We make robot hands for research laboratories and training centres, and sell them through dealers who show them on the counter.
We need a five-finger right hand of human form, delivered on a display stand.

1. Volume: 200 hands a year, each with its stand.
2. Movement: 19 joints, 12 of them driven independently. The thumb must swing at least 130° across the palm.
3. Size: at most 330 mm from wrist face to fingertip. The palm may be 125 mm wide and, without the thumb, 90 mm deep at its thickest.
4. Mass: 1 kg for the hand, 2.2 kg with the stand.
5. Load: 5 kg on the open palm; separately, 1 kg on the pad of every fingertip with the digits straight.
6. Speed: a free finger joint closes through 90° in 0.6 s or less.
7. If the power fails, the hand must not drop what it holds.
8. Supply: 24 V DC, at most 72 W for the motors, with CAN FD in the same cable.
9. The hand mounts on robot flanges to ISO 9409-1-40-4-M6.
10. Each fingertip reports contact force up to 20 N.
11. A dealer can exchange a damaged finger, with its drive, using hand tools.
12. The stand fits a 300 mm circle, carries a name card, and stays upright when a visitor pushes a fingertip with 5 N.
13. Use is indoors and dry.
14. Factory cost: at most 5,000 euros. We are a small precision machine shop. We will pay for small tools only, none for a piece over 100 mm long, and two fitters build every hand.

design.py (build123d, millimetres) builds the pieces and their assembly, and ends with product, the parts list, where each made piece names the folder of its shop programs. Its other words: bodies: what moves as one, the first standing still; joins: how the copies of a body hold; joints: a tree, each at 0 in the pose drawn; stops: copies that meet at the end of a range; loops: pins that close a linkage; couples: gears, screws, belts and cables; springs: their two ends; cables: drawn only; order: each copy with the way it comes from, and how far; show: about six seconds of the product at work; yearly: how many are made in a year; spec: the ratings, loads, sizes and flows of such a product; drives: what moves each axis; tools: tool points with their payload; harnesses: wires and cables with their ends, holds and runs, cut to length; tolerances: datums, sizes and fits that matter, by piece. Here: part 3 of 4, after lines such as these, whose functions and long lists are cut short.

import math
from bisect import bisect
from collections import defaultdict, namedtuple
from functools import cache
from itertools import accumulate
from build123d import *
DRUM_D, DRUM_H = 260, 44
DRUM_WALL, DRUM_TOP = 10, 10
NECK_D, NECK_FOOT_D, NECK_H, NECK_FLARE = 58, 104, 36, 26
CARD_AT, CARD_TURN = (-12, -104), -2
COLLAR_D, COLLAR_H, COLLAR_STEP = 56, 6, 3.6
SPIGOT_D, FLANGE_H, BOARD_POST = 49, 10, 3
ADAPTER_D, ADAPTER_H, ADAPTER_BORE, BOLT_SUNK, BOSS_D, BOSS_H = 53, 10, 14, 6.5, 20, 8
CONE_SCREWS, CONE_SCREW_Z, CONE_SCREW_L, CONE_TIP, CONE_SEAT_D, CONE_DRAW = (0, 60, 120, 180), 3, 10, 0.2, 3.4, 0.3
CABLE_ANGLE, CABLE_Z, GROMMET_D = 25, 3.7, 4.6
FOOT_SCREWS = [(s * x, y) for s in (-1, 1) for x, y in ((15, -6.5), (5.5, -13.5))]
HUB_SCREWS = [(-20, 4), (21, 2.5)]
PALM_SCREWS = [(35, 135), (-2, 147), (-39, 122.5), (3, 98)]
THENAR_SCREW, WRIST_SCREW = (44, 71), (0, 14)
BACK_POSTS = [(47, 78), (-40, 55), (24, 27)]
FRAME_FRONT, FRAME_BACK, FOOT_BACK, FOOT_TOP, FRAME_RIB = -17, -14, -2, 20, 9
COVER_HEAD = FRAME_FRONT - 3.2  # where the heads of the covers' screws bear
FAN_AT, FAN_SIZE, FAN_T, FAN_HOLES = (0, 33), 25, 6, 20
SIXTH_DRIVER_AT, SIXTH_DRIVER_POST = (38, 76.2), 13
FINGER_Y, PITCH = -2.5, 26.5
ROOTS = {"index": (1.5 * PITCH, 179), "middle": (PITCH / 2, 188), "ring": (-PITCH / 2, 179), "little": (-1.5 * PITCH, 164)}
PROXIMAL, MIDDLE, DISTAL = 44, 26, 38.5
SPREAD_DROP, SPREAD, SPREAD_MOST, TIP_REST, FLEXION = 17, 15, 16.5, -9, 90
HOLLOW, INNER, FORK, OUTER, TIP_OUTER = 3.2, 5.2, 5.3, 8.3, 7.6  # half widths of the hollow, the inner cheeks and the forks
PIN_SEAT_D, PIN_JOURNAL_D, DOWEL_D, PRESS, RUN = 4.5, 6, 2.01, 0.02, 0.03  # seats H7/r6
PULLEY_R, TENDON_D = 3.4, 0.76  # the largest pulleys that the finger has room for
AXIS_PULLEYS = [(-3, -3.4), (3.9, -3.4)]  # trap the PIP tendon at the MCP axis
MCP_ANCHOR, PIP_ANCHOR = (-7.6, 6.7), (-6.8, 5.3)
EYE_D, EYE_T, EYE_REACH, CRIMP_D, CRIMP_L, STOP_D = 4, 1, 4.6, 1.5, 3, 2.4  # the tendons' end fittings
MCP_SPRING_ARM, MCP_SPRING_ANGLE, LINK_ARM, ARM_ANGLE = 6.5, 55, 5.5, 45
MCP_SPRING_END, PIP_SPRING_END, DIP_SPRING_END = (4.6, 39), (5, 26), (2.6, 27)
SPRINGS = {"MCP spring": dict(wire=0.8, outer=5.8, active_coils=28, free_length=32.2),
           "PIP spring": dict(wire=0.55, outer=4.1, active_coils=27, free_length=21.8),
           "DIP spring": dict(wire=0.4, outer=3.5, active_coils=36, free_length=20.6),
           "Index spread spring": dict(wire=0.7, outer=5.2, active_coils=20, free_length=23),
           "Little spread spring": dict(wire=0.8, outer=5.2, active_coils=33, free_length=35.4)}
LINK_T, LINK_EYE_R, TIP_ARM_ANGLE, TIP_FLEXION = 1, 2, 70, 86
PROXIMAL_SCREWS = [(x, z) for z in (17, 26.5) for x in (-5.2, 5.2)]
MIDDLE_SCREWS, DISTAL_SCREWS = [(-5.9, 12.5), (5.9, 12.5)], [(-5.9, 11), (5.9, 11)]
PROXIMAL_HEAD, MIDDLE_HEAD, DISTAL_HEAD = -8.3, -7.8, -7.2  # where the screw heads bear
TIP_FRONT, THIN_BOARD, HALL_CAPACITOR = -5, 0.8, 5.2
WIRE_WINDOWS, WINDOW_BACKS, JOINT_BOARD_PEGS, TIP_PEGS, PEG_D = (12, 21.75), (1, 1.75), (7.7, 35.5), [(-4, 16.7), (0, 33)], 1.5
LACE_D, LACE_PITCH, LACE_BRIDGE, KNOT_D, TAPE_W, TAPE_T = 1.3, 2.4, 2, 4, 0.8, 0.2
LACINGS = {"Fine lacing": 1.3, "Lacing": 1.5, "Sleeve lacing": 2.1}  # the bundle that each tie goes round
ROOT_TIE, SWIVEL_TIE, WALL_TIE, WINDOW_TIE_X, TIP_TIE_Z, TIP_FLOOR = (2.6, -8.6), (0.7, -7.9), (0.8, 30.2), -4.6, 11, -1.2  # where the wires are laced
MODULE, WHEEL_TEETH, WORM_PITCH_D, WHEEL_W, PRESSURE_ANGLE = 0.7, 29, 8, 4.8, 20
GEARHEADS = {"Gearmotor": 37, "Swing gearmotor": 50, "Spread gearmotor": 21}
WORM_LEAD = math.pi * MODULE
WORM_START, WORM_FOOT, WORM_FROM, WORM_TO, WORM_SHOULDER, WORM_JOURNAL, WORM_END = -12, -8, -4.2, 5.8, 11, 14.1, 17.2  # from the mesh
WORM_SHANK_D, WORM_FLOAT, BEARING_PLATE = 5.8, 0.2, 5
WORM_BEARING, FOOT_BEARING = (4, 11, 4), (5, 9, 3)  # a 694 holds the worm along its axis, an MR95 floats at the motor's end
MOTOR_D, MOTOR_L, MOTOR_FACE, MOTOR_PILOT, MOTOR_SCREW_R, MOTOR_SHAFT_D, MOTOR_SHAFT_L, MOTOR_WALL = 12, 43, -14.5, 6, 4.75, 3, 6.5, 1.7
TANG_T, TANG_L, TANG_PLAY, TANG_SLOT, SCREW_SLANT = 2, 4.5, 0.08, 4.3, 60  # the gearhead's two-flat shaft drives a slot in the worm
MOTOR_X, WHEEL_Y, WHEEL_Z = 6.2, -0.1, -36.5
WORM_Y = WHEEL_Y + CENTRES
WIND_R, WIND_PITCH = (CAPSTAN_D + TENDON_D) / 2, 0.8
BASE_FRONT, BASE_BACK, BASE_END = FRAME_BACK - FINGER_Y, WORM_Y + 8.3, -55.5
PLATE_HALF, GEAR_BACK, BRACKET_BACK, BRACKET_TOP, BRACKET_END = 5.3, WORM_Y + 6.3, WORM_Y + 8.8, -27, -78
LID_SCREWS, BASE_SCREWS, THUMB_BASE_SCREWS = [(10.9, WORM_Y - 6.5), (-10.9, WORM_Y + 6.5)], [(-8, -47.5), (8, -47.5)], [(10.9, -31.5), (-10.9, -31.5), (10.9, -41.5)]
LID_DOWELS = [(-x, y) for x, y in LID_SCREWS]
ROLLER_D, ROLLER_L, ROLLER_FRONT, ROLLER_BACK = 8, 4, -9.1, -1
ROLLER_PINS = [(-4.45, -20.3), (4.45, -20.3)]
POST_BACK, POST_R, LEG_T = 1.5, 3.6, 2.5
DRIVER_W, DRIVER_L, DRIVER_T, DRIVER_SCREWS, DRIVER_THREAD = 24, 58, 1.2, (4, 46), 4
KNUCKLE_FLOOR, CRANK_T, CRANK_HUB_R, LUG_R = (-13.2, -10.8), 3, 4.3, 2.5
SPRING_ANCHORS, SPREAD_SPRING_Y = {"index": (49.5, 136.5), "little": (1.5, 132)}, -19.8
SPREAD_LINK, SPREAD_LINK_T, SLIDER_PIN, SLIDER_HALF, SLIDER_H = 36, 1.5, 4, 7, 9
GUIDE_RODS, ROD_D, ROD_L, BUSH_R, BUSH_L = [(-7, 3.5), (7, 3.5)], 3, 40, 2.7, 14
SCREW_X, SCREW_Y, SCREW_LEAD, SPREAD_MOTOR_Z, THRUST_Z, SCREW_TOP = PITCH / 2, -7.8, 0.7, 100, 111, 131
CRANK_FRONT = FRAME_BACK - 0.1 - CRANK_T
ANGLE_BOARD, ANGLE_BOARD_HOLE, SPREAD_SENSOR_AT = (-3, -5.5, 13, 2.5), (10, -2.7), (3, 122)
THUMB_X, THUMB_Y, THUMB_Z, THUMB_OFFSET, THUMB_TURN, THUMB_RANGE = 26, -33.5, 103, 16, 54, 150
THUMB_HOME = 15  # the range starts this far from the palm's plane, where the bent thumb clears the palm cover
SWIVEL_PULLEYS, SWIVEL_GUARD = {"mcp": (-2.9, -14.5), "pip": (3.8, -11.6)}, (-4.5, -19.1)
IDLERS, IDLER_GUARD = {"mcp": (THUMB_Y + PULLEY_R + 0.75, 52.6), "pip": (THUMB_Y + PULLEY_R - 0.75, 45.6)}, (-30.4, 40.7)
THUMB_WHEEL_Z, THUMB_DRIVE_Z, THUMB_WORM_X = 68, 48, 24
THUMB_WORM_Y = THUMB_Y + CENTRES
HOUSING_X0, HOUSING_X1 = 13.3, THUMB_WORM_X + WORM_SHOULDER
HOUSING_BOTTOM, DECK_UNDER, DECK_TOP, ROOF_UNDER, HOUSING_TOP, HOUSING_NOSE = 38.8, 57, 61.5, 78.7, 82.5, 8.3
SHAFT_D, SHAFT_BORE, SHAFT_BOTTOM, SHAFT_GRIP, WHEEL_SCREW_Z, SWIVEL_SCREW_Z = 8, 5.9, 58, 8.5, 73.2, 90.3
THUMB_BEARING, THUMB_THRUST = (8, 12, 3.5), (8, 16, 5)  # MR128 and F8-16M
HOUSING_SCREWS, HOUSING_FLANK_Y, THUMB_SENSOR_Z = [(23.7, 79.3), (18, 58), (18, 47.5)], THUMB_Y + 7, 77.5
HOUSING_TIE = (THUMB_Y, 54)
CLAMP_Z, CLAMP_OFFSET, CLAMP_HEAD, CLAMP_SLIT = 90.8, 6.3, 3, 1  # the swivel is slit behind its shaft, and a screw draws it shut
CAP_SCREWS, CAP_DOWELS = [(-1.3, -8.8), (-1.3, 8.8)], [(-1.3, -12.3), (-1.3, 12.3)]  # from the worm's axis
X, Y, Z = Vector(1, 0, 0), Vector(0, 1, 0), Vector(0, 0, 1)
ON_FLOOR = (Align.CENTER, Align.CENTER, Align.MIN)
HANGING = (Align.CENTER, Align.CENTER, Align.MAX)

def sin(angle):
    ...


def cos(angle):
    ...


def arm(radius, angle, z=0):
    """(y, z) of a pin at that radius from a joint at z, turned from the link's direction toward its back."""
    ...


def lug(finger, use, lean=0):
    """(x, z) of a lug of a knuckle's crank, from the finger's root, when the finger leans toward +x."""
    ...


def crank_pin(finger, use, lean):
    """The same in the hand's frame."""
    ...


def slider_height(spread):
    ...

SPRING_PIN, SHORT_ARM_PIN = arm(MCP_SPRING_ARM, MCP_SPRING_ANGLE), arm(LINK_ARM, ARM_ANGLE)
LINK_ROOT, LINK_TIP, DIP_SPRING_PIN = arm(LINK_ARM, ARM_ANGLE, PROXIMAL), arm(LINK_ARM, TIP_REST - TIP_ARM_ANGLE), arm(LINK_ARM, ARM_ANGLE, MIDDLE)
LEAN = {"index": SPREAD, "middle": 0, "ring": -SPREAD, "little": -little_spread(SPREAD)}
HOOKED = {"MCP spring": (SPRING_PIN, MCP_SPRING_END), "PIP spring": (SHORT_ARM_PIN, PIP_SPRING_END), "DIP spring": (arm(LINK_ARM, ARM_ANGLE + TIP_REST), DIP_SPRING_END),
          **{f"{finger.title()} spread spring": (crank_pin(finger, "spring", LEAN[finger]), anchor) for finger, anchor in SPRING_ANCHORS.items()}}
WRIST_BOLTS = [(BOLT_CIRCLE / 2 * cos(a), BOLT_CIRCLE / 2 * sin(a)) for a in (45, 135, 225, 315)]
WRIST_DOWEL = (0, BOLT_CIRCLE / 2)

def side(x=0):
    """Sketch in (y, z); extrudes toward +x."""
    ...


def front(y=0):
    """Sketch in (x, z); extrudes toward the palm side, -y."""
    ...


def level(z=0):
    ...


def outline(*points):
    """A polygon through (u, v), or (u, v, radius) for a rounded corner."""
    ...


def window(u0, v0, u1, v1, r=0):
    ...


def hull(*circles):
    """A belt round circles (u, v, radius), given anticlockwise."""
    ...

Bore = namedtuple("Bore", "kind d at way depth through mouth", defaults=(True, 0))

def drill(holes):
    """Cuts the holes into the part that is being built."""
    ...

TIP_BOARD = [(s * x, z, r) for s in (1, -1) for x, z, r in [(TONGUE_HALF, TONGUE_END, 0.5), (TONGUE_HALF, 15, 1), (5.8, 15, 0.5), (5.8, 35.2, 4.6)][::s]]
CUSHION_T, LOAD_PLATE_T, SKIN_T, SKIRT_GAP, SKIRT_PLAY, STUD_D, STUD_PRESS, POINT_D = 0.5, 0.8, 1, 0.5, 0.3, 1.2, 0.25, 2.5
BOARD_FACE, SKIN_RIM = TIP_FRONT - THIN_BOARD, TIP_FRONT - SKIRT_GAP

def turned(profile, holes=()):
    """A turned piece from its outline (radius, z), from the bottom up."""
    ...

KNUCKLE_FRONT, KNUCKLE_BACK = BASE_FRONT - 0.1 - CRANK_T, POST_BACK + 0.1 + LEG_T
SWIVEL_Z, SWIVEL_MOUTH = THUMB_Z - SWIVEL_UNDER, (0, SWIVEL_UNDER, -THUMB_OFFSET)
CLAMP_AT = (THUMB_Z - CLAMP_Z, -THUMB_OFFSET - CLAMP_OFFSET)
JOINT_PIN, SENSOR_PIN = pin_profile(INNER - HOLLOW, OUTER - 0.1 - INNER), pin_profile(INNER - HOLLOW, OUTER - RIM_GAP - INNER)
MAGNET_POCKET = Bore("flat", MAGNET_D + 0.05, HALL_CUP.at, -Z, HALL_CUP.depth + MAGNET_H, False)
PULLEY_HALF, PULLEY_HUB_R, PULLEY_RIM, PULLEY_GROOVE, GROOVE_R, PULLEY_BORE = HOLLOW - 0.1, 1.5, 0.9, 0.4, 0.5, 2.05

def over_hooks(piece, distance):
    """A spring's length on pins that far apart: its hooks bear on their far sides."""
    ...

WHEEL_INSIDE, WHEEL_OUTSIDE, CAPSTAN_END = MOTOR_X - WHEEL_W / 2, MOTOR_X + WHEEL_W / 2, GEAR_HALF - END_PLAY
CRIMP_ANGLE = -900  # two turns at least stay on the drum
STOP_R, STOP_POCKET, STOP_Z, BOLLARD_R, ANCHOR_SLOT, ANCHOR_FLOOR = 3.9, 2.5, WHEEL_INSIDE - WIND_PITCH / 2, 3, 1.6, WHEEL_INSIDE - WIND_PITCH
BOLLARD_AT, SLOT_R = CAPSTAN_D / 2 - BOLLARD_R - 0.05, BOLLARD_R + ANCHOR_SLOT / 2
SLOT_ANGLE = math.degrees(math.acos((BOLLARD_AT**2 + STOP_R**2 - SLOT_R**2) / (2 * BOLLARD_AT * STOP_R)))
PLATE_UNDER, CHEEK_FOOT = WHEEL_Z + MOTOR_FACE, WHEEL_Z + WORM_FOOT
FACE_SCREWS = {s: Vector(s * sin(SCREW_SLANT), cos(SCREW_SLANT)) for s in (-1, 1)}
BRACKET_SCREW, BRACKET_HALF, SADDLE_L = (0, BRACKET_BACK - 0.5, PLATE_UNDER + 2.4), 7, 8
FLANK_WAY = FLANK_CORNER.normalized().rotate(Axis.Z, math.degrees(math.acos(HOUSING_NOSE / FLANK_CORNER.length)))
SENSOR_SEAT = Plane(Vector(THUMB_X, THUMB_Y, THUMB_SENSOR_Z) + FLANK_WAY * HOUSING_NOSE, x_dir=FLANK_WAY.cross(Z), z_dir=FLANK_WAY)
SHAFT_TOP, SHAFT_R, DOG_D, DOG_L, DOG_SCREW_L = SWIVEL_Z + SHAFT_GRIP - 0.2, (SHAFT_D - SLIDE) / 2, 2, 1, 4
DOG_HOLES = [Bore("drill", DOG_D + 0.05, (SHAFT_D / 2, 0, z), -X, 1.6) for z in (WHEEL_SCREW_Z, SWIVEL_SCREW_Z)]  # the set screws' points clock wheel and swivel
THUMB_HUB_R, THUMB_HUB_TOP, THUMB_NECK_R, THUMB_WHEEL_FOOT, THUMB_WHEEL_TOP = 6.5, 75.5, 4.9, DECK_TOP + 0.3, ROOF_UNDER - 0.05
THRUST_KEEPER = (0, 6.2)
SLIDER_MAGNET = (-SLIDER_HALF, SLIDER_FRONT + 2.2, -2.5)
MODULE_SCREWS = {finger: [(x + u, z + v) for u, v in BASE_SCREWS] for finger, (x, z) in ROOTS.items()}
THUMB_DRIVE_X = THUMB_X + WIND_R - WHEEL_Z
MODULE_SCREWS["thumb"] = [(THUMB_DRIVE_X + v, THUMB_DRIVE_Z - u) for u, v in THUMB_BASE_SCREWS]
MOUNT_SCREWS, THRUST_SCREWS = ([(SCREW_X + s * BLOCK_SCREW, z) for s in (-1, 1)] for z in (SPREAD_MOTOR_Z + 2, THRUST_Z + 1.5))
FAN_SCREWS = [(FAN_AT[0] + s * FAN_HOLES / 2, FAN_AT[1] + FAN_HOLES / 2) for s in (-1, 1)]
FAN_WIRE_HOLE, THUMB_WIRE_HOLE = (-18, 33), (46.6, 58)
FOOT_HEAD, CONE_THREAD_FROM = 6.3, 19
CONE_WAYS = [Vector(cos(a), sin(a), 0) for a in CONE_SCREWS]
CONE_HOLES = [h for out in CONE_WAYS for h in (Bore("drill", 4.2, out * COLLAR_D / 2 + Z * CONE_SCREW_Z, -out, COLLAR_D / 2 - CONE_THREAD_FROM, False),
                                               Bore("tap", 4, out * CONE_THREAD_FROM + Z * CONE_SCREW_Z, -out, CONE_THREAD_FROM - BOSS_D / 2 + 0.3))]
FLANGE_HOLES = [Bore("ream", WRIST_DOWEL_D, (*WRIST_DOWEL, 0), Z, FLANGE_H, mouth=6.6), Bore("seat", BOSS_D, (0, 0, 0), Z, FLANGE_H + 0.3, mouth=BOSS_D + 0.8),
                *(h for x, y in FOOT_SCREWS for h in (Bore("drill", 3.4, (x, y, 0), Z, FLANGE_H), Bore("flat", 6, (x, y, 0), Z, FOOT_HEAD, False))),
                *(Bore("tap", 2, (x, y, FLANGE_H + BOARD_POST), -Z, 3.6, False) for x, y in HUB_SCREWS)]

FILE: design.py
def make_wrist_flange(holes=FLANGE_HOLES + CONE_HOLES):
    with BuildPart() as flange:
        Cylinder(COLLAR_D / 2, COLLAR_STEP, align=ON_FLOOR)
        Cylinder(COLLAR_D / 2 - 0.4, COLLAR_H - 0.1, align=ON_FLOOR)
        Cylinder(SPIGOT_D / 2, FLANGE_H, align=ON_FLOOR)
        with BuildSketch(level(FLANGE_H)):
            with Locations(*HUB_SCREWS):
                Circle(2.4)
        extrude(amount=BOARD_POST)
        with BuildSketch(level(CABLE_Z - GROMMET_D / 2)):  # way out for the supply lead
            add(Rot(0, 0, CABLE_ANGLE) * hull((16, 0, GROMMET_D / 2), (32, 0, GROMMET_D / 2)))
        extrude(amount=FLANGE_H - CABLE_Z + GROMMET_D / 2, mode=Mode.SUBTRACT)
        with BuildSketch(level(COLLAR_H + 0.5)):  # room under the distribution board
            add(outline((-15, -1, 3.2), (16, -1, 3.2), (16, 9), (9, 9), (9, 14, 3.2), (-9, 14, 3.2), (-9, 9), (-15, 9, 3.2)))
        extrude(amount=FLANGE_H, mode=Mode.SUBTRACT)
        drill(holes)
    return flange.part


# ---------------------------------------------------------------- circuit boards

corners_of = lambda u0, v0, u1, v1, r: [(u0, v0, r), (u1, v0, r), (u1, v1, r), (u0, v1, r)]
# outline, holes (x, y, diameter), thickness
BOARDS = {"driver": (corners_of(-DRIVER_W / 2, -DRIVER_L, DRIVER_W / 2, 0, 1), [(0, -down, 2.2) for down in DRIVER_SCREWS], DRIVER_T),
          "distribution": ([(-24, -1, 1), (24, -1, 1), (24, 7, 3), (18, 17.5, 3), (8, 24, 3), (-8, 24, 3), (-18, 17.5, 3), (-24, 7, 3)], [(x, y, 2.2) for x, y in HUB_SCREWS], DRIVER_T),
          "joint": (corners_of(-3.2, -3.2, PROXIMAL + 3.2, 3.2, 2), [(z, 0, PEG_D) for z in JOINT_BOARD_PEGS], THIN_BOARD),
          "tactile": (TIP_BOARD, [(-x, z, PEG_D) for x, z in TIP_PEGS], THIN_BOARD),
          "angle": (corners_of(*ANGLE_BOARD, 1), [(*ANGLE_BOARD_HOLE, 2.2)], THIN_BOARD)}

MOTOR_SOCKET_X, SENSOR_SOCKET_X, DRIVER_BUS_AT, ANGLE_PADS_AT, TACTILE_PADS_AT = 6, 7.5, (0, -29.6), (4.8, -1.5), (0, 20.6)
HUB_SOCKETS = {"ring": (-9.6, 16.4), "middle": (0, 16.4), "index": (9.6, 16.4), "little": (-13, 9.4), "palm": (-3.4, 9.4), "thumb": (6.2, 9.4)}
HUB_FAN_AT, HUB_INLET_R = (-13, 2.6), 16.5
BUS_NETS = ["+24V", "GND", "CAN_H", "CAN_L"]


def motor_nets(port):
    return [f"U{port}", f"V{port}", f"W{port}", "GND", "+3V3", f"HALL_A{port}", f"HALL_B{port}", f"HALL_C{port}"]


def sensor_nets(port=1):
    return ["GND", "+3V3", "SDA", "SCL"] if port == 1 else ["GND", "+3V3", "SDA2", "SCL2"]


def bare_board(corners, holes, thickness):
    with BuildPart() as board:
        with BuildSketch():
            add(outline(*corners))
            for x, y, d in holes:
                with Locations((x, y)):
                    Circle(d / 2, mode=Mode.SUBTRACT)
        extrude(amount=thickness)
    return board.part


def make_driver_board():
    return bare_board(*BOARDS["driver"])


def make_distribution_board():
    return bare_board(*BOARDS["distribution"])


def make_joint_sensor_board():
    return bare_board(*BOARDS["joint"])


def make_tactile_board():
    return bare_board(*BOARDS["tactile"])


def make_angle_sensor_board():
    return bare_board(*BOARDS["angle"])


# ---------------------------------------------------------------- bought parts

def make_gearmotor():
    with BuildPart() as motor:
        Cylinder(MOTOR_D / 2, MOTOR_L, align=HANGING)
        chamfer(motor.edges().filter_by(GeomType.CIRCLE).sort_by(Axis.Z)[0], 0.6)
        with BuildSketch(level(-15)):  # seam between gearhead and motor
            Circle(MOTOR_D / 2)
            Circle(MOTOR_D / 2 - 0.2, mode=Mode.SUBTRACT)
        extrude(amount=0.4, mode=Mode.SUBTRACT)
        Cylinder(MOTOR_PILOT / 2 - 0.01, 1, align=ON_FLOOR)
        drill([Bore("drill", MOTOR_SHAFT_D + 0.02, (0, 0, 1), -Z, 7), *(Bore("drill", 1.6, (s * MOTOR_SCREW_R, 0, 0), -Z, 3) for s in (-1, 1))])
    return motor.part


def make_gearmotor_shaft():
    with BuildPart() as shaft:
        with BuildSketch(level(-5.95)):
            Circle(MOTOR_SHAFT_D / 2 - 0.015)
        extrude(amount=5.95 + MOTOR_SHAFT_L)
        with BuildSketch(level(MOTOR_SHAFT_L - TANG_L)):
            Circle(MOTOR_SHAFT_D)
            Rectangle(MOTOR_SHAFT_D, TANG_T, mode=Mode.SUBTRACT)
        extrude(amount=TANG_L, mode=Mode.SUBTRACT)
    return shaft.part


def make_tendon_crimp():
    with BuildPart() as stop:
        Sphere(STOP_D / 2)
        Cylinder(TENDON_D / 2, STOP_D, mode=Mode.SUBTRACT)
    return stop.part


def make_tendon_eye():
    with BuildPart() as eye:
        Cylinder(EYE_D / 2, EYE_T)
        with BuildSketch(side(EYE_REACH)):
            Circle(CRIMP_D / 2)
        extrude(amount=-CRIMP_L)
        drill([Bore("drill", PULLEY_BORE, (0, 0, EYE_T), -Z, 2 * EYE_T), Bore("drill", TENDON_D + 0.04, (EYE_REACH, 0, 0), -X, CRIMP_L - 0.4)])
    return eye.part


def lacing(piece):
    """A spot tie: one turn round the bundle, then through both holes to its knot behind the bridge."""
    r, half = LACINGS[piece] / 2, (LACE_PITCH - LACE_D) / 2 + 0.15
    back = r + TAPE_T + LACE_BRIDGE
    with BuildPart() as tie:
        with BuildSketch():
            add(window(0, -half - TAPE_T, back + 3 * TAPE_T, half + TAPE_T, TAPE_T))
            add(window(0, -half, back, half), mode=Mode.SUBTRACT)
            Circle(r + TAPE_T)
            Circle(r, mode=Mode.SUBTRACT)
        extrude(amount=TAPE_W / 2, both=True)
    return tie.part


def make_fan():
    with BuildPart() as fan:
        with BuildSketch():
            RectangleRounded(FAN_SIZE, FAN_SIZE, 2)
            Circle(11.7, mode=Mode.SUBTRACT)
            Circle(5.5)
            with GridLocations(FAN_HOLES, FAN_HOLES, 2, 2):
                Circle(1.15, mode=Mode.SUBTRACT)
        extrude(amount=FAN_T)
        with BuildSketch():
            with PolarLocations(8.5, 4, 45):
                Rectangle(7.5, 1.2)
        extrude(amount=0.8)
        with Locations((0, 0, 3.4)):
            with PolarLocations(8, 7):
                Box(6, 5, 0.5, rotation=(40, 0, 0))
    return fan.part


def screw(d, length, head_d, head_h, key, style="cap", shoulder=0):
    """A screw with its bearing face at the origin; style is cap, pan, tapping, sunk, or dog or cone (a set screw with that point)."""
    r, tip = d / 2, (0.15, 0.8 * d) if style == "tapping" else (0.38 * d, 0.12 * d)
    shank, top = [(tip[0], -length), (r, tip[1] - length)], head_h + shoulder
    if style == "sunk":
        profile, top = [*shank, (r, -head_h), (head_d / 2, 0)], 0
    elif style == "dog":
        profile = [(DOG_D / 2, -length), (DOG_D / 2, DOG_L - length), (r, DOG_L - length), (r, 0)]
    elif style == "cone":
        profile = [(CONE_TIP, -length), (r, r - CONE_TIP - length), (r, 0)]
    else:
        neck = [(1.5 - RUN / 2, 0), (1.5 - RUN / 2, shoulder)] if shoulder else []
        crown = [(head_d / 2, top - 0.1 * head_h), (0.46 * head_d, top)] if style == "cap" else [(head_d / 2, top - 0.55 * head_h), (0.32 * head_d, top)]
        profile = [*shank, (r, 0), *neck, (head_d / 2, shoulder), *crown]
    with BuildPart() as part:
        add(turned(profile))
        with BuildSketch(level(top)):
            if key:
                RegularPolygon(key / 2, 6, major_radius=False)
            else:
                Rectangle(d, d / 4)
                Rectangle(d / 4, d)
        extrude(amount=-0.42 * d, mode=Mode.SUBTRACT)
    return part.part


def nut(d, flats, height):
    with BuildPart() as part:
        with BuildSketch():
            RegularPolygon(flats / 2, 6, major_radius=False)
            Circle(d / 2, mode=Mode.SUBTRACT)
        extrude(amount=height)
    return part.part


def dowel(d, length):
    return turned([(0.4 * d, 0), (d / 2, 0.1 * d), (d / 2, length - 0.1 * d), (0.4 * d, length)])


# ---------------------------------------------------------------- what the drives give, in N and mm

# The drivers limit a 3 W motor's current to PEAK times the rated one and its draw to 6 W: a free finger has the full speed, and slows as it grips.
# The winding takes 2.5 W at rated torque and 5.6 W at peak.
MOTOR_TORQUE, MOTOR_RPM, PEAK, SHEAR_MODULUS = 3, 52000, 1.5, 81500
SWING_PEAK = PEAK * GEARHEADS["Gearmotor"] / GEARHEADS["Swing gearmotor"]  # the thumb's worm bears no more than the others
VOLTS, MOTOR_OHMS, TORQUE_CONSTANT, MOST_WATTS = 24, 5.4, 4.4, 6
GEARHEAD_EFFICIENCY, WORM_EFFICIENCY, AXLE_EFFICIENCY, PULLEY_EFFICIENCY = 0.8, 0.44, 0.94, 0.96  # greased, at a friction of 0.1
GEARHEAD_TORQUE = {motor: MOTOR_TORQUE * ratio * GEARHEAD_EFFICIENCY for motor, ratio in GEARHEADS.items()}
TENDON_PULL = GEARHEAD_TORQUE["Gearmotor"] * WHEEL_TEETH * WORM_EFFICIENCY * AXLE_EFFICIENCY / WIND_R
ANCHORS = {"mcp": MCP_ANCHOR, "pip": PIP_ANCHOR}
PULLEY_GAP = (AXIS_PULLEYS[0][0] + PULLEY_R, AXIS_PULLEYS[0][1])
Pull = namedtuple("Pull", "lever length heading")


def pull_line(start, end, angle, radius=0):
    """A line from start, or from the front of a pulley there, to the pin end on a link that is bent by angle."""
    y, z = end[0] * cos(angle) - end[1] * sin(angle), end[0] * sin(angle) + end[1] * cos(angle)
    far = math.dist((y, z), start)
    heading = math.degrees(math.atan2(y - start[0], z - start[1]) + math.asin(radius / far))
    return Pull(abs(y * cos(heading) - z * sin(heading)), math.sqrt(far**2 - radius**2) + radius * math.radians(heading), heading)


def tendon_line(digit, joint, angle):
    if joint == "pip":
        return pull_line((PULLEY_GAP[0], PULLEY_GAP[1] - PROXIMAL), PIP_ANCHOR, angle)
    if digit == "thumb":
        return pull_line(SWIVEL_PULLEYS["mcp"], MCP_ANCHOR, angle, PULLEY_R)
    return pull_line((WHEEL_Y, WHEEL_Z), MCP_ANCHOR, angle, WIND_R)


def tendon_travel(digit, joint):
    return tendon_line(digit, joint, 0).length - tendon_line(digit, joint, FLEXION).length


def return_torque(joint, angle):
    piece = f"{joint.upper()} spring"
    sizes, line = SPRINGS[piece], pull_line(*HOOKED[piece], angle)
    rate = SHEAR_MODULUS * sizes["wire"] ** 4 / (8 * (sizes["outer"] - sizes["wire"]) ** 3 * sizes["active_coils"])
    return rate * (over_hooks(piece, line.length) - sizes["free_length"]) * line.lever

def bending_torque(digit, joint, angle):
    """What the tendon gives after its pulleys, less what the return springs take."""
    pull = TENDON_PULL * PULLEY_EFFICIENCY ** (2 * (digit == "thumb") + (joint == "pip"))
    return pull * tendon_line(digit, joint, angle).lever - return_torque(joint, angle) - return_torque("dip", angle) * (joint == "pip")


# ---------------------------------------------------------------- where every copy goes, and in which order

HAND = Pos(0, 0, DRUM_H + NECK_H)
places, bodies = defaultdict(list), defaultdict(list, palm=[])
joins, joints, loops, couples, springs, stops, tendons, drives, harnesses = ([] for _ in range(9))


# "glue" is retaining compound in the lead screw and the thumb's wheel and on bearing rings, adhesive on magnets, sleeves and the fingertips' layers,
# and threadlocker on the nuts and screws that turn.
# The other screws in metal get threadlocker too, without a join each
# Wheels, pulleys, rollers and pins get the worms' grease. Dowels are pressed into through holes, so that a punch frees them.
# Stringing: a tendon comes with its eye swaged on. Its plain end is threaded down the finished digit and through the base, passed through its wheel's slot
# and given its ball in the open; the dead turns then take up the spare length as the wheel goes in.
# Service: the palm and heel covers come off with all digits in place, and the back shell after the heel cover. All six drivers then lie open (the palm's tilts out between the motors),
# and a finger leaves with its drive once its frame and link screws are out, the middle one before its neighbours. A motor plate draws straight off its worms.
# Without power the worms hold a grip at rest, but when shaken they may creep and drop it until they have their friction rings; a 5.5 mm spanner on a worm's nut winds it open.


def point(frame, *p):
    return [round(v, 4) for v in (frame * Pos(Vector(*p))).position]


def way(frame, v):
    return [round(c, 6) for c in (frame * Pos(v)).position - frame.position]


def facing(frame, at, z, x=None):
    """The place of a piece whose axis points along z."""
    return frame * Plane(at, x_dir=x, z_dir=z).location


def copy(piece, place, body="palm", **joined):
    """Lists one more copy, with its joins (press=..., glue=...), and gives its name."""
    places[piece].append(place)
    name = f"{piece}-{len(places[piece])}"
    bodies[body].append(name)
    joins.extend([name, other, how] for how, other in joined.items())
    return name


class Bench:
    """The steps that build one group; directions are given in its frame."""

    def __init__(self, frame, name=None):
        self.frame, self.name, self.steps = frame, name, []

    def put(self, names, come=None, travel=25, **more):
        moves = {"from": way(self.frame, come), "travel": travel} if come is not None else {}
        self.steps.append({"put": [names] if isinstance(names, str) else list(names), **moves, **more})
        return names

    def fit(self, group, come=None, travel=40, **more):
        self.steps.append({"group": group.name, "steps": group.steps})
        self.put("@" + group.name, come, travel, **more)

    def path(self, *moves):
        return [way(self.frame, Vector(move)) for move in moves]

    def screws(self, piece, spots, head, body="palm", travel=20, **joined):
        return self.put([copy(piece, facing(self.frame, at, head), body, **joined) for at in spots], head, travel)

    dowels = screws


def hinge(name, on, moves, frame, at=(0, 0, 0), axis=X, **more):
    joints.append({"name": name, "type": "hinge", "on": on, "moves": moves, "at": point(frame, at), "axis": way(frame, axis), **more})


def rate_drive(joint, unit, torque, ratio, peak=PEAK):
    """ratio: from the motor to the joint; the speed is that at no load."""
    drives.append({"joint": joint, "by": unit, "rated": round(torque / 1000, 2), "peak": round(peak * torque / 1000, 2), "speed": round(MOTOR_RPM * 6 / ratio)})


def bearing(kind, place, inner, outer, seat=None):
    """inner and outer: the body of each ring. The inner one slides on its shaft; the outer one is bonded in its seat, or floats."""
    return [copy(f"{kind} inner ring", place, inner), copy(f"{kind} outer ring", place, outer, **({"glue": seat} if seat else {}))]


def geared_motor(bench, name, face, axis, across, wall, flats, motor="Gearmotor"):
    """A gearmotor is screwed to a wall by its face; flats: the way along its shaft's flats."""
    mount = facing(bench.frame, face, axis, across)
    unit = bench.put([copy(motor, mount), copy(f"{motor} shaft", facing(bench.frame, face, axis, flats), name)], -axis, 40)
    bench.screws("Motor screw" if wall == MOTOR_WALL else "Mount screw", [Vector(face) + axis * wall + across * s * MOTOR_SCREW_R for s in (-1, 1)], axis, travel=30)
    hinge(name, "palm", name, bench.frame, face, axis)
    return unit, mount


def worm_drive(bench, name, middle, axis, across, wheel_joint, wheel_axis, wheel, wheel_place, motor="Gearmotor"):
    """Fits a gearmotor and the floating bearing for a right-handed worm, which has its middle there and stands in a gap of the wheel."""
    seen, body, pitch = wheel_place.inverse() * bench.frame, f"{name} worm", math.tau / WHEEL_TEETH
    (x, y, _), along = point(seen, middle), Vector(way(seen, axis))
    ahead = Vector(x, y, 0).dot(along)
    x, y, _ = Vector(x, y, 0) - along * ahead
    gap = (pitch / 2 - math.atan2(y, x)) % pitch * math.copysign(1, Vector(-y, x, 0).dot(along))
    toward = Vector(way(seen.inverse(), Vector(-x, -y, 0).normalized()))
    place = facing(bench.frame, middle, axis, toward) * Rot(0, 0, 360 * (ahead / WORM_LEAD - gap / pitch))
    unit, mount = geared_motor(bench, body, Vector(middle) + axis * MOTOR_FACE, axis, across, MOTOR_WALL, way(bench.frame.inverse() * place, X), motor)
    bench.put(bearing("Foot bearing", place * Pos(0, 0, WORM_FOOT - FOOT_BEARING[2]), body, "palm"), axis, 30)
    worm = copy("Worm", place, body)
    couples.append({"follows": body, "drive": wheel_joint, "ratio": round(WHEEL_TEETH * wheel_axis.cross(toward).dot(axis)), "between": [worm, wheel]})
    return dict(unit=unit, worm=worm, mount=mount, shoulder=facing(bench.frame, Vector(middle) + axis * WORM_SHOULDER, axis))


def worm_nut(name, drive):
    return copy("Worm nut", drive["shoulder"] * Pos(0, 0, WORM_BEARING[2]), f"{name} worm", glue=drive["worm"])


def twin_drive(digit, bench, base):
    """Two strung capstan wheels go into the base from behind and their worms are screwed in from below; then the plate with both gearmotors, and their driver."""
    frame, motors, found = bench.frame, Bench(bench.frame, f"{digit} motors"), {}
    plate = motors.put(copy("Motor plate", frame))
    for joint, s in zip(("mcp", "pip"), (-1, 1) if digit == "thumb" else (1, -1)):
        place, body = facing(frame, (0, WHEEL_Y, WHEEL_Z), X * s, (0, *arm(1, CRIMP_ANGLE - SLOT_ANGLE))), f"{digit} {joint} capstan"
        hinge(body, "palm", body, frame, (0, WHEEL_Y, WHEEL_Z))
        aside = Bench(place, body)
        wheel = aside.put(copy("Capstan wheel", place, body))
        stop = facing(place, (STOP_R, 0, STOP_Z), (BOLLARD_AT * sin(SLOT_ANGLE), s * (BOLLARD_AT * cos(SLOT_ANGLE) - STOP_R), 0))
        aside.put(copy("Tendon crimp", stop, body), Z, 10)
        bench.fit(aside, path=bench.path((0, 1.4, -1.4), (0, 38, 0)))
        found[joint] = dict(worm_drive(motors, f"{digit} {joint}", (s * MOTOR_X, WORM_Y, WHEEL_Z), Z, FACE_SCREWS[s], body, X, wheel, place), side=s, stop=stop)
    motors.put(copy("Motor bracket", frame), Y)
    motors.screws("Frame screw", [BRACKET_SCREW], Y)
    bench.put(copy("Capstan axle", facing(frame, (0, WHEEL_Y, WHEEL_Z), X), press=base), X, 27)
    for joint, drive in found.items():
        bench.put(drive["worm"], -Z, 26, lead=WORM_LEAD, at=point(drive["shoulder"], 0, 0, 0))
        bench.put(bearing("Worm bearing", drive["shoulder"], f"{digit} {joint} worm", "palm", base), path=bench.path((0, 0, 6.4), (0, 25, 0)))
        bench.put(worm_nut(f"{digit} {joint}", drive), path=bench.path((0, 0, 3), (0, 25, 0)))
    bench.fit(motors, path=bench.path((0, 0, -5), (0, 30, 0)))
    bench.dowels("Dowel 2x12", [(x, y, PLATE_UNDER + 12) for x, y in LID_DOWELS], -Z, travel=58, press=plate)
    bench.screws("Plate screw", [(x, y, PLATE_UNDER) for x, y in LID_SCREWS], -Z, travel=58)
    found["driver"] = driver(bench, facing(Pos(), (0, BRACKET_BACK, BRACKET_TOP), Y, -X))
    return found


def driver(bench, place):
    board = bench.put(copy("Driver board", bench.frame * place), Y, 30)
    bench.screws("Driver screw", [point(place, 0, -down, DRIVER_T) for down in DRIVER_SCREWS], Y, travel=30)
    return board, bench.frame * place


def cross_pin(frame, spot, length, body, **joined):
    return copy(f"Dowel 2x{length}", facing(frame, (-length / 2, *spot), X), body, **joined)


def pulley(bench, frame, spot, length, body, come, holder):
    bench.put(copy("Pulley", facing(frame, (0, *spot), X), body), come)
    bench.put(cross_pin(frame, spot, length, body, press=holder), X)


def tendon_eye(bench, digit, joint, frame, length, body, holder):
    """The eye that is swaged on a tendon's end; it turns on its pin and stays in line with the tendon. Gives the pin and the tendon's last points."""
    name, anchor = f"{digit} {joint} eye", ANCHORS[joint]
    straight, bent = (tendon_line(digit, joint, angle).heading for angle in (0, FLEXION))
    place = facing(frame, (0, *anchor), X, (0, *arm(-1, straight)))
    bench.put(copy("Tendon eye", place, name), -Y)
    bench.put([copy("Eye spacer", facing(frame, (s * (EYE_T / 2 + 0.05), *anchor), X * s), body) for s in (-1, 1)], -Y)
    pin = bench.put(cross_pin(frame, anchor, length, body, press=holder), X)
    hinge(name, body, name, frame, (0, *anchor))
    couples.append({"follows": name, "drive": f"{digit} {joint}", "ratio": round((straight - bent) / FLEXION - 1, 2), "cable": True})
    return pin, [[name, point(place, EYE_REACH, 0, 0), way(place, -X)], [body, point(frame, 0, *anchor)]]  # the rope ends in the eye's shank; its line goes on to the pin


def lace(bench, piece, frame, bridge, into, along, body, holder):
    """Ties a bundle to the face of a bridge, and gives the hold for its harness."""
    place = facing(frame, Vector(bridge) - into * (LACINGS[piece] / 2 + TAPE_T), along, into)
    tie = bench.put(copy(piece, place, body, tie=holder), in_place="tied")
    return {"by": tie, "at": point(place, 0, 0, 0), "along": way(place, Z), "after": tie}


def hook_spring(bench, piece, frame, plane, first, second, come):
    """Hooks a spring over its pins on two bodies; they stand square to that plane of the frame."""
    a, b = (plane.from_local_coords(pin) for pin in HOOKED[piece])
    hook = (b - a).normalized() * over_hooks(piece, 0) / 2
    name = bench.put(copy(piece, facing(frame, a - hook, hook, plane.z_dir.cross(hook)), second), come)
    springs.append({"copy": name, "from": [first, point(frame, a - hook)], "to": [second, point(frame, b + hook)]})


def digit_links(digit, mcp, root_piece, root_body):
    """Three phalanges on a knuckle or swivel, with link, springs, sensors, covers and pads."""
    bench, pip = Bench(mcp, f"{digit} digit"), mcp * Pos(0, 0, PROXIMAL)
    dip = pip * Pos(0, 0, MIDDLE) * Rot(TIP_REST, 0, 0)
    near, mid, far, tie = (f"{digit} {part}" for part in ("proximal", "middle", "distal", "tip link"))
    root = bench.put(copy(root_piece, mcp, root_body))
    piece, spot, along = ("Sleeve lacing", SWIVEL_TIE, Z) if digit == "thumb" else ("Lacing", ROOT_TIE, -Y)
    ties = {"root": lace(bench, piece, mcp, (-HOLLOW, *spot), -X, along, root_body, root)}
    if digit == "thumb":
        for joint, length in (("pip", 18), ("mcp", 10)):
            pulley(bench, mcp, SWIVEL_PULLEYS[joint], length, root_body, -Y, root)
        bench.put(cross_pin(mcp, SWIVEL_GUARD, 10, root_body, press=root), X)
    for spot in AXIS_PULLEYS[::-1]:
        pulley(bench, mcp, spot, 10, root_body, -Y, root)

    def pinned(frame, body, holder, sensed):
        bench.put(copy("Joint pin", facing(frame, (INNER, 0, 0), X), body, press=holder), X, 10)
        pin = bench.put(copy("Sensor pin" if sensed else "Joint pin", facing(frame, (-INNER, 0, 0), -X), body, press=holder), -X, 10)
        if sensed:
            bench.put(copy("Joint magnet", facing(frame, (MAGNET_POCKET.depth - INNER - SENSOR_PIN[-1][1], 0, 0), -X), body, glue=pin), -X, 10)

    proximal = bench.put(copy("Proximal phalanx", mcp, near), Z)
    pinned(mcp, root_body, root, True)
    middle = bench.put(copy("Middle phalanx", pip, mid), Z)
    pinned(pip, mid, middle, True)
    link_tip = Vector(0, *arm(LINK_ARM, -TIP_ARM_ANGLE, PROXIMAL + MIDDLE))
    links = bench.put([copy("Tip link", facing(mcp, (x, *LINK_ROOT), X, link_tip - Vector(0, *LINK_ROOT)), tie) for x in (0.1 - HOLLOW, HOLLOW - 0.1 - LINK_T)], Y)
    link_pin = bench.put(cross_pin(mcp, LINK_ROOT, 16, near, press=proximal), X)
    bench.put([cross_pin(pip, spot, 10, mid, press=middle) for spot in (PIP_SPRING_END, DIP_SPRING_PIN)], X)
    distal = bench.put(copy("Distal phalanx", dip, far), Z)
    pinned(pip * Pos(0, 0, MIDDLE), mid, middle, False)
    _, mcp_eye = tendon_eye(bench, digit, "mcp", mcp, 16, near, proximal)
    stop_pin, pip_eye = tendon_eye(bench, digit, "pip", pip, 16, mid, middle)

    joins.append([bench.put(cross_pin(dip, LINK_TIP, 14, tie, press=links[0]), X), links[1], "press"])
    spring_pin = cross_pin(mcp, SPRING_PIN, 16, root_body, press=root)
    bench.put([spring_pin, cross_pin(mcp, MCP_SPRING_END, 16, near, press=proximal), cross_pin(dip, DIP_SPRING_END, 12, far, press=distal)], X)

    # The wires are laced into the bare links; the boards then go over their stripped ends
    ties.update(relief=lace(bench, "Lacing", mcp, (WINDOW_TIE_X, WINDOW_BACKS[0], WIRE_WINDOWS[0]), Y, -X, near, proximal),
                wall=lace(bench, "Fine lacing", mcp, (-HOLLOW, *WALL_TIE), -X, Z, near, proximal), tip=lace(bench, "Fine lacing", dip, (0, TIP_FLOOR, TIP_TIE_Z), -Y, Z, far, distal))
    nail = Vector(0, cos(TIP_REST), sin(TIP_REST))
    sensor = bench.put(copy("Joint sensor board", facing(mcp, (-OUTER - THIN_BOARD, 0, 0), X, Z), near, press=proximal), -X)
    tactile = bench.put(copy("Tactile board", facing(dip, (0, TIP_FRONT - THIN_BOARD, 0), Y, -X), far, press=distal), -nail)
    cushion = bench.put(copy("Tip cushion", dip * front(BOARD_FACE).location, far, glue=tactile), -nail)
    plate = bench.put(copy("Load plate", dip * front(BOARD_FACE - CUSHION_T).location, far, glue=cushion), -nail)
    bench.put(copy("Tip skin", dip, far, glue=plate), -nail)
    for piece, frame, first, second in (("MCP spring", mcp, root_body, near), ("PIP spring", pip, near, mid), ("DIP spring", dip, mid, far)):
        hook_spring(bench, piece, frame, side(), first, second, Y)
    for part, frame, body, back, spots, head in (("Proximal", mcp, near, Y, PROXIMAL_SCREWS, PROXIMAL_HEAD), ("Distal", dip, far, nail, DISTAL_SCREWS, DISTAL_HEAD),
                                                 ("Middle", pip, mid, Y, MIDDLE_SCREWS, MIDDLE_HEAD)):
        bench.put(copy(f"{part} shell", frame, body), back, 40)
        bench.put(copy(f"{part} pad", frame, body), -back)
        bench.put([copy("Long pad screw" if part == "Proximal" else "Pad screw", facing(frame, (x, head, z), -Y), body) for x, z in spots], -back)

    hinge(f"{digit} mcp", root_body, near, mcp, range=[0, FLEXION])
    hinge(f"{digit} pip", near, mid, pip, range=[0, FLEXION])
    hinge(f"{digit} dip", mid, far, dip)
    hinge(tie, near, tie, mcp, (0, *LINK_ROOT))
    loops.append({"between": [tie, far], "at": point(mcp, link_tip), "axis": way(mcp, X)})
    stops.extend([{"joint": f"{digit} mcp", "at": 0, "between": [proximal, spring_pin]}, {"joint": f"{digit} pip", "at": 0, "between": [middle, link_pin]},
                  {"joint": f"{digit} pip", "at": FLEXION, "between": [stop_pin, proximal]}])
    return bench, dict(mcp=mcp, pip=pip, dip=dip, root=root, root_body=root_body, proximal=proximal, middle=middle, distal=distal, eyes=dict(mcp=mcp_eye, pip=pip_eye), sensor=sensor, tactile=tactile, ties=ties)


def string_digit(digit, module, drive, links, guides):
    """The two tendons of a digit, from the crimp in the capstan to the eye; guides gives the points on the way to the MCP."""
    mcp = links["mcp"]
    beyond = {"mcp": [], "pip": [[links["root_body"], point(mcp, 0, *PULLEY_GAP), way(mcp, Z)], [f"{digit} proximal", point(mcp, 0, -0.6, 4)]]}
    for joint in ("mcp", "pip"):
        name, s = f"{digit} {joint}", drive[joint]["side"]
        leaves = -180 if digit == "thumb" else -90
        across = lambda a: s * (WHEEL_INSIDE - WIND_PITCH * (0.5 + (a - CRIMP_ANGLE) / 360))
        stop = [f"{name} capstan", point(drive[joint]["stop"], 0, 0, 0), way(drive[joint]["stop"], Z)]
        wound = [["palm" if a > CRIMP_ANGLE else f"{name} capstan", point(module, across(a), WHEEL_Y + WIND_R * sin(a), WHEEL_Z + WIND_R * cos(a)), way(module, Vector(0, cos(a), -sin(a)))]
                 for a in range(CRIMP_ANGLE, leaves + 1, 45)]
        tendons.append({"d": TENDON_D, "finish": "stainless steel", "through": [stop, *wound, *guides[joint], *beyond[joint], *links["eyes"][joint]]})
        ratio = round(math.degrees(tendon_travel(digit, joint) / WIND_R) / FLEXION, 2)  # the mean; the tendon's arm changes as the joint bends
        couples.append({"follows": f"{name} capstan", "drive": name, "ratio": ratio, "cable": True})
        # Rated for bending, at the worst angle; the springs alone straighten the joint
        rate_drive(name, drive[joint]["unit"], min(bending_torque(digit, joint, angle) for angle in range(FLEXION + 1)), GEARHEADS["Gearmotor"] * WHEEL_TEETH * ratio)


hand = Bench(HAND, "hand")
FRAME = hand.put(copy("Palm frame", HAND))
FLANGE = hand.put(copy("Wrist flange", HAND), -Z)
hand.screws("Foot screw", [(x, y, FOOT_HEAD) for x, y in FOOT_SCREWS], -Z)
CABLE_WAY = Vector(cos(CABLE_ANGLE), sin(CABLE_ANGLE), 0)
GROMMET = hand.put(copy("Cable grommet", facing(HAND, CABLE_WAY * 22.5 + Z * CABLE_Z, CABLE_WAY), glue=FLANGE), CABLE_WAY)
hand.put([copy("Cable grommet", facing(HAND, (x, FRAME_FRONT - 0.3, z), Y), glue=FRAME) for x, z in (FAN_WIRE_HOLE, THUMB_WIRE_HOLE)], Y)
HUB = hand.put(copy("Distribution board", HAND * Pos(0, 0, FLANGE_H + BOARD_POST)), Z)
hand.screws("Board screw", [(x, y, FLANGE_H + BOARD_POST + DRIVER_T) for x, y in HUB_SCREWS], Z)
FAN = hand.put(copy("Fan", facing(HAND, (FAN_AT[0], FRAME_FRONT, FAN_AT[1]), -Y, X)), -Y)
hand.screws("Lid screw", [(x, FRAME_FRONT - FAN_T, z) for x, z in FAN_SCREWS], -Y)


def angle_sensor(bench, at, up, along):
    place = facing(Pos(), at, up, along)
    board = bench.put(copy("Angle sensor board", HAND * place), up)
    bench.screws("Board screw", [point(place, *ANGLE_BOARD_HOLE, THIN_BOARD)], up)
    return board


def spread_drive():
    """Gearmotor, lead screw, thrust bearing, slider and its guide rods, behind the frame."""
    bench, axis = Bench(HAND, "spread drive"), HAND * Pos(SCREW_X, SCREW_Y, 0)
    holder = bench.put(copy("Motor mount", axis * Pos(0, 0, SPREAD_MOTOR_Z)))
    unit, mount = geared_motor(bench, "lead screw", (SCREW_X, SCREW_Y, SPREAD_MOTOR_Z), Z, X, 4, X, "Spread gearmotor")
    spindle = bench.put(copy("Lead screw", axis, "lead screw", glue=unit[1]), Z, 30)
    block = bench.put(copy("Bearing block", axis * Pos(0, 0, THRUST_Z - 1)), Z)
    bench.put(bearing("Screw bearing", axis * Pos(0, 0, THRUST_Z), "lead screw", "palm", block), Z)
    bench.screws("Board screw", [(SCREW_X + THRUST_KEEPER[0], SCREW_Y + THRUST_KEEPER[1], THRUST_Z + 4)], Z)
    bench.put(copy("Lead screw nut", axis * Pos(0, 0, THRUST_Z + 4), "lead screw", glue=spindle), Z)
    slider = bench.put(copy("Slider", axis * Pos(0, 0, slider_height(SPREAD)), "slider"), Z)
    bench.put(copy("Joint magnet", facing(axis * Pos(0, 0, slider_height(SPREAD)), SLIDER_MAGNET, X), "slider", glue=slider), -X)
    bench.dowels("Guide rod", [(SCREW_X + x, SCREW_Y + y, SPREAD_MOTOR_Z) for x, y in GUIDE_RODS], Z, travel=45, press=holder)
    hand.fit(bench, Y)
    hand.screws("Frame screw", [(x, FRAME_FRONT, z) for x, z in MOUNT_SCREWS + THRUST_SCREWS], -Y)
    joints.append({"name": "slider", "type": "slide", "on": "palm", "moves": "slider", "at": point(axis, 0, 0, slider_height(SPREAD)), "axis": [0, 0, 1]})
    couples.append({"follows": "slider", "drive": "lead screw", "ratio": -SCREW_LEAD / 360, "between": [slider, spindle]})
    next(j for j in joints if j["name"] == "lead screw")["range"] = [screw_turn(SPREAD_MOST), screw_turn(0)]
    rate_drive("lead screw", unit, GEARHEAD_TORQUE["Spread gearmotor"], GEARHEADS["Spread gearmotor"])
    return unit[0], mount, slider


def screw_turn(spread):
    return round((slider_height(SPREAD) - slider_height(spread)) / SCREW_LEAD * 360)


THUMB_AXIS = HAND * Pos(THUMB_X, THUMB_Y, 0) * Rot(0, 0, 270 - THUMB_TURN)  # its +x is where the set screws stand, its +y where the thumb points


def set_screw(bench, hole, hub):
    place = facing(THUMB_AXIS, (SHAFT_R + DOG_SCREW_L - DOG_L, 0, hole.at[2]), X)
    bench.put(copy("Set screw", place, "thumb swivel", glue=hub), Vector(way(THUMB_AXIS, X)), 15)


def thumb_rotation():
    """Housing, worm stage and hollow shaft, in front of the frame."""
    bench, idlers = Bench(HAND, "thumb gearbox"), HAND * Pos(THUMB_X, 0, 0)
    housing = bench.put(copy("Thumb housing", HAND))
    for spot in IDLERS.values():
        pulley(bench, idlers, spot, 14, "palm", -Z, housing)
    bench.put(cross_pin(idlers, IDLER_GUARD, 14, "palm", press=housing), X)
    hinge("thumb rotation", "palm", "thumb swivel", THUMB_AXIS, (0, 0, SWIVEL_Z), -Z, range=[THUMB_HOME - THUMB_TURN, THUMB_HOME + THUMB_RANGE - THUMB_TURN])
    aside = Bench(HAND, "thumb wheel")
    wheel = aside.put(copy("Thumb wheel", THUMB_AXIS, "thumb swivel"))
    aside.put(copy("Ring magnet", THUMB_AXIS * Pos(0, 0, THUMB_HUB_TOP), "thumb swivel", glue=wheel), Z)
    drive = worm_drive(bench, "thumb rotation", (THUMB_WORM_X, THUMB_WORM_Y, THUMB_WHEEL_Z), X, Z, "thumb rotation", -Z, wheel, THUMB_AXIS, "Swing gearmotor")
    bench.put(drive["worm"], X, 30)
    end = Bench(HAND, "worm cap")
    cap = end.put(copy("Worm cap", facing(HAND, (HOUSING_X1, THUMB_WORM_Y, THUMB_WHEEL_Z), X, Y)))
    end.put(bearing("Worm bearing", drive["shoulder"], "thumb rotation worm", "palm", cap), -X)
    bench.fit(end, X)
    bench.dowels("Dowel 2x8", [(HOUSING_X1 + BEARING_PLATE - 8, THUMB_WORM_Y + u, THUMB_WHEEL_Z + v) for u, v in CAP_DOWELS], X, press=cap)
    bench.screws("Lid screw", [(HOUSING_X1 + BEARING_PLATE, THUMB_WORM_Y + u, THUMB_WHEEL_Z + v) for u, v in CAP_SCREWS], X)
    bench.put(worm_nut("thumb rotation", drive), X, 12)
    for z in (DECK_TOP - THUMB_BEARING[2], ROOF_UNDER):
        bench.put(bearing("Thumb bearing", THUMB_AXIS * Pos(0, 0, z), "thumb swivel", "palm", housing), Z, 35)
    bench.fit(aside, -Y, 30)
    shaft = bench.put(copy("Thumb shaft", THUMB_AXIS, "thumb swivel", glue=wheel), Z, 35)
    set_screw(bench, DOG_HOLES[0], wheel)
    bench.put([copy("Thrust bearing lower ring", THUMB_AXIS * Pos(0, 0, HOUSING_TOP), glue=housing),
               copy("Thrust bearing upper ring", facing(THUMB_AXIS, (0, 0, HOUSING_TOP + THUMB_THRUST[2]), -Z), "thumb swivel")], Z)
    sensor = angle_sensor(bench, SENSOR_SEAT.origin, FLANK_WAY, SENSOR_SEAT.x_dir)
    hand.fit(bench, -Y)
    hand.screws("Frame screw", [(x, FRAME_BACK, z) for x, z in HOUSING_SCREWS], Y)
    rate_drive("thumb rotation", drive["unit"], GEARHEAD_TORQUE["Swing gearmotor"] * WHEEL_TEETH * WORM_EFFICIENCY, GEARHEADS["Swing gearmotor"] * WHEEL_TEETH, SWING_PEAK)
    return drive["unit"][0], drive["mount"], sensor, housing, shaft


def screw_to_frame(digit):
    hand.screws("Frame screw", [(x, FRAME_FRONT, z) for x, z in MODULE_SCREWS[digit]], -Y)


THUMB_DRIVE = HAND * Pos(THUMB_DRIVE_X, FINGER_Y, THUMB_DRIVE_Z) * Rot(0, 90, 0)
THUMB_BASE = hand.put(copy("Thumb base", THUMB_DRIVE), Y, 40)
screw_to_frame("thumb")
TURN_MOTOR, TURN_MOUNT, TURN_SENSOR, HOUSING, SHAFT = thumb_rotation()
SPREAD_MOTOR, SPREAD_MOUNT, SLIDER = spread_drive()
hand.put(copy("Recess plate", HAND), path=[[0, -4, 0], [0, 0, 12], [0, -40, 0]])
SPREAD_SENSOR = angle_sensor(hand, (SPREAD_SENSOR_AT[0], FRAME_FRONT, SPREAD_SENSOR_AT[1]), -Y, -Z)
DIGITS = {}


def finger_module(finger):
    x, z = ROOTS[finger]
    frame, body = HAND * Pos(x, FINGER_Y, z), "palm" if finger == "middle" else f"{finger} knuckle"
    bench = Bench(frame, f"{finger} module")
    base = bench.put(copy("Finger base", frame))
    for y in (ROLLER_FRONT + 0.025, ROLLER_BACK - ROLLER_L - 0.025):
        bench.put([copy("Guide roller", facing(frame, (u, y, v), Y)) for u, v in ROLLER_PINS], Z)
    bench.dowels("Dowel 2x12", [(u, POST_BACK - 0.5, v) for u, v in ROLLER_PINS], -Y, press=base)
    digit, links = digit_links(finger, frame * Pos(0, 0, -SPREAD_DROP) * Rot(0, LEAN[finger], 0) * Pos(0, 0, SPREAD_DROP), f"{finger.title()} knuckle", body)
    bench.fit(digit, Z, 40)
    for y, out in ((BASE_FRONT, -Y), (POST_BACK, Y)):  # the knuckle turns on these bronze pins
        bench.put(copy("Spread pin", facing(frame, (0, y, -SPREAD_DROP), out), press=base), out, 20)
    if finger == "middle":
        bench.screws("Lock screw", [(0, KNUCKLE_FRONT, lug(finger, "lock")[1])], -Y)
    else:
        hinge(f"{finger} spread", "palm", body, frame, (0, 0, -SPREAD_DROP), Y)
    drive = twin_drive(finger, bench, base)
    hand.fit(bench, path=[[0, 0, 8], [0, 60, 0]])
    screw_to_frame(finger)
    guide = ROLLER_PINS[0][1]
    string_digit(finger, frame, drive, links, {"mcp": [["palm", point(frame, 0, -6.9, guide)]], "pip": [["palm", point(frame, 0, -3.1, guide)]]})
    DIGITS[finger] = frame, drive, links


def thumb_module():
    mcp, bench = facing(THUMB_AXIS, (0, THUMB_OFFSET, THUMB_Z), Y, X), Bench(THUMB_DRIVE)
    digit, links = digit_links("thumb", mcp, "Thumb swivel", "thumb swivel")
    hand.fit(digit, path=[[0, 0, SHAFT_GRIP + 2], [0, -60, 0]])
    set_screw(hand, DOG_HOLES[1], links["root"])
    hand.put(copy("Clamp screw", facing(mcp, (CLAMP_HEAD, *CLAMP_AT), X), "thumb swivel"), Vector(way(mcp, X)), 18)
    joins.append([links["root"], SHAFT, "clamp"])
    links["ties"]["housing"] = lace(hand, "Sleeve lacing", HAND, (THUMB_X + HOLLOW, *HOUSING_TIE), X, Z, "palm", HOUSING)
    drive = twin_drive("thumb", bench, THUMB_BASE)
    hand.steps += bench.steps
    guides = {}
    for joint, (y, z) in IDLERS.items():
        v, w = SWIVEL_PULLEYS[joint]
        guides[joint] = [*(["palm", point(HAND, THUMB_X, y - PULLEY_R * sin(a), z - PULLEY_R * cos(a)), [0, -cos(a), sin(a)]] for a in (0, 90)),
                         *(["thumb swivel", point(mcp, 0, v - PULLEY_R * sin(a), w - PULLEY_R * cos(a)), way(mcp, Vector(0, -cos(a), sin(a)))] for a in (0, 90))]
    string_digit("thumb", THUMB_DRIVE, drive, links, guides)
    DIGITS["thumb"] = THUMB_DRIVE, drive, links


def spread_links():
    """Two links from the slider to the index and ring cranks, and one from the ring's crank to the little finger's. A spring at each end of the chain takes up its play."""
    height, layer = slider_height(SPREAD), 0.05
    pin = lambda finger, use: crank_pin(finger, use, LEAN[finger])
    at = lambda spot, layer=0: Vector(spot[0], CRANK_FRONT - layer, spot[1])
    for piece, finger, use, on, start in (("Spread link", "index", "link", "slider", (SCREW_X + SLIDER_PIN, height)), ("Spread link", "ring", "link", "slider", (SCREW_X - SLIDER_PIN, height)),
                                          ("Tie link", "little", "tie", "ring knuckle", pin("ring", "tie"))):
        body, end = f"{finger} spread link", pin(finger, use)
        hand.put(copy(piece, facing(HAND, at(start, layer), -Y, at(end) - at(start)), body), -Y)
        hinge(body, on, body, HAND, at(start, layer + SPREAD_LINK_T / 2), Y)
        loops.append({"between": [body, f"{finger} knuckle"], "at": point(HAND, at(end, layer + SPREAD_LINK_T / 2)), "axis": [0, 1, 0]})
    hand.screws("Shoulder screw", [at((SCREW_X + s * SLIDER_PIN, height)) for s in (-1, 1)], -Y, "slider", glue=SLIDER)
    for finger, use in (("index", "link"), ("ring", "link"), ("ring", "tie"), ("little", "tie")):
        hand.screws("Shoulder screw", [at(pin(finger, use))], -Y, f"{finger} knuckle", glue=DIGITS[finger][2]["root"])
    for finger, anchor in SPRING_ANCHORS.items():
        hand.dowels("Dowel 2x8", [at(anchor, -CRANK_T)], -Y, press=FRAME)
        hand.dowels("Dowel 2x8", [at(pin(finger, "spring"), -CRANK_T)], -Y, f"{finger} knuckle", press=DIGITS[finger][2]["root"])
        hook_spring(hand, f"{finger.title()} spread spring", HAND, front(SPREAD_SPRING_Y), f"{finger} knuckle", "palm", -Y)


thumb_module()
SIXTH_DRIVER = driver(hand, facing(Pos(), (SIXTH_DRIVER_AT[0], FRAME_BACK + SIXTH_DRIVER_POST, SIXTH_DRIVER_AT[1]), Y, Z))
for name in ("index", "ring", "middle", "little"):
    finger_module(name)
spread_links()
PALM_COVER = hand.put(copy("Palm cover", HAND), path=[[0, -8, 0], [0, -13, 3], [0, -5, 35], [0, -40, 0]])
hand.screws("Cover screw", [(x, COVER_HEAD, z) for x, z in PALM_SCREWS], -Y)
hand.put(copy("Back shell", HAND), Y, 60)
hand.screws("Back screw", [(x, FRAME_FRONT, z) for x, z in BACK_POSTS], -Y)
hand.put(copy("Heel cover", HAND), -Y, 70)
hand.screws("Mount screw", [(THENAR_SCREW[0], COVER_HEAD, THENAR_SCREW[1])], -Y, travel=35)
hand.screws("Wrist screw", [(WRIST_SCREW[0], COVER_HEAD, WRIST_SCREW[1])], -Y)

plinth = Bench(Pos(), "plinth")
DRUM = plinth.put(copy("Stand drum", Pos()))
plinth.put(copy("Stand neck", Pos(0, 0, DRUM_H)), Z)
ADAPTER = plinth.put(copy("Wrist adapter", HAND), Z)
plinth.dowels("Wrist dowel", [point(HAND, *WRIST_DOWEL, -ADAPTER_H - 5)], Z, travel=30, press=ADAPTER)
plinth.screws("Stand bolt", [point(HAND, x, y, -BOLT_SUNK) for x, y in WRIST_BOLTS], Z, travel=80)
plinth.put([copy("Stand washer", facing(Pos(), (x, y, DRUM_H - DRUM_TOP), -Z)) for x, y in WRIST_BOLTS], -Z, 40)
plinth.screws("Stand nut", [(x, y, DRUM_H - DRUM_TOP - 1.6) for x, y in WRIST_BOLTS], -Z, travel=40)

stand = Bench(Pos())
stand.fit(hand)
stand.fit(plinth, -Z)
for out in CONE_WAYS:
    stand.screws("Cone screw", [point(HAND, out * ((BOSS_D - CONE_SEAT_D) / 2 + CONE_DRAW + CONE_TIP + CONE_SCREW_L) + Z * CONE_SCREW_Z)], out, travel=25)
stand.put(copy("Name card", Pos(*CARD_AT, DRUM_H) * Rot(0, 0, CARD_TURN), rests=DRUM), Z)


MOTOR_COLOURS = ["brown", "orange", "yellow", "black", "red", "green", "blue", "grey"]


def harness(name, after, first, second, frame, via, nets, wires, holds=None, **run):
    """One cable, pin to pin. via: free lengths, names of holds, and points in the frame."""
    stations = [spot if isinstance(spot, (str, int, float)) else point(frame, spot) for spot in via]
    harnesses.append({"name": name, "after": after, "ends": {"a": first, "b": second}, "holds": holds or {}, "runs": [{"via": ["a", *stations, "b"], **run}],
                      "wires": [[net, f"a.{pin}", f"b.{pin}", *wire] for pin, (net, wire) in enumerate(zip(nets, wires), 1)]})


def socket(board, ref, **more):
    return {"board": board, "ref": ref, **more}


def leads(unit, frame, at, out, row):
    return {"on": unit, "by": "lead", "at": point(frame, at), "out": way(frame, out), "row": way(frame, row), "pitch": 0.8}


def stuck(by, on, frame, at, along, **more):
    return {"by": by, "on": on, "at": point(frame, at), "along": way(frame, along), **more}


def sensor_wires(size):
    return [(f"{size} flex black", 0.01)] * 4


def motor_lead(name, end, board, port, frame, via):
    wires = [(f"AWG32 PTFE {colour}", 0.55 if pin < 3 else 0.01) for pin, colour in enumerate(MOTOR_COLOURS)]
    harness(name, board, end, socket(board, f"J{port}", keyed="label"), frame, via, motor_nets(port), wires)


def bus_cable(name, after, board):
    wires = [("AWG26 PTFE red", 0.5), ("AWG26 PTFE black", 0.5), ("AWG28 PTFE white", 0.05), ("AWG28 PTFE blue", 0.05)]
    branch = list(HUB_SOCKETS).index(name) + 1
    harness(f"{name} bus", after, socket(HUB, f"J{branch}"), socket(board, "J3"), HAND, BUS_WAYS[name], [f"+24V_{branch}>+24V", *BUS_NETS[1:]], wires, cover="twisted")


BUS_WAYS = {"thumb": [50, (4, 14, 29), (-1, 23, 33.5), (-3.5, 25, 43), (0, 24, 47.6)],
            "index": [112, (14, 23, 31), (18, 26.5, 42), (23, 26.5, 62), (37, 26.3, 94), (39.7, 25, 107)],
            "middle": [117, (2, 23, 30), (4, 27, 42), (6, 26.8, 62), (12, 26.3, 103), (13.2, 25, 116)],
            "ring": [107, (-10, 23, 31), (-11, 26.3, 42), (-12, 26.3, 62), (-13, 26.3, 94), (-13.2, 25, 107)],
            "little": [100, (-16, 18, 29), (-19, 25, 37), (-27, 26, 58), (-37, 26, 79), (-39.7, 25, 92)],
            "palm": [85, (-5, 16, 29), (-7, 25, 35), (-7.5, 26, 56), (-7, 20, 66), (-5, 9, 73), (-2, 3.5, 76)]}
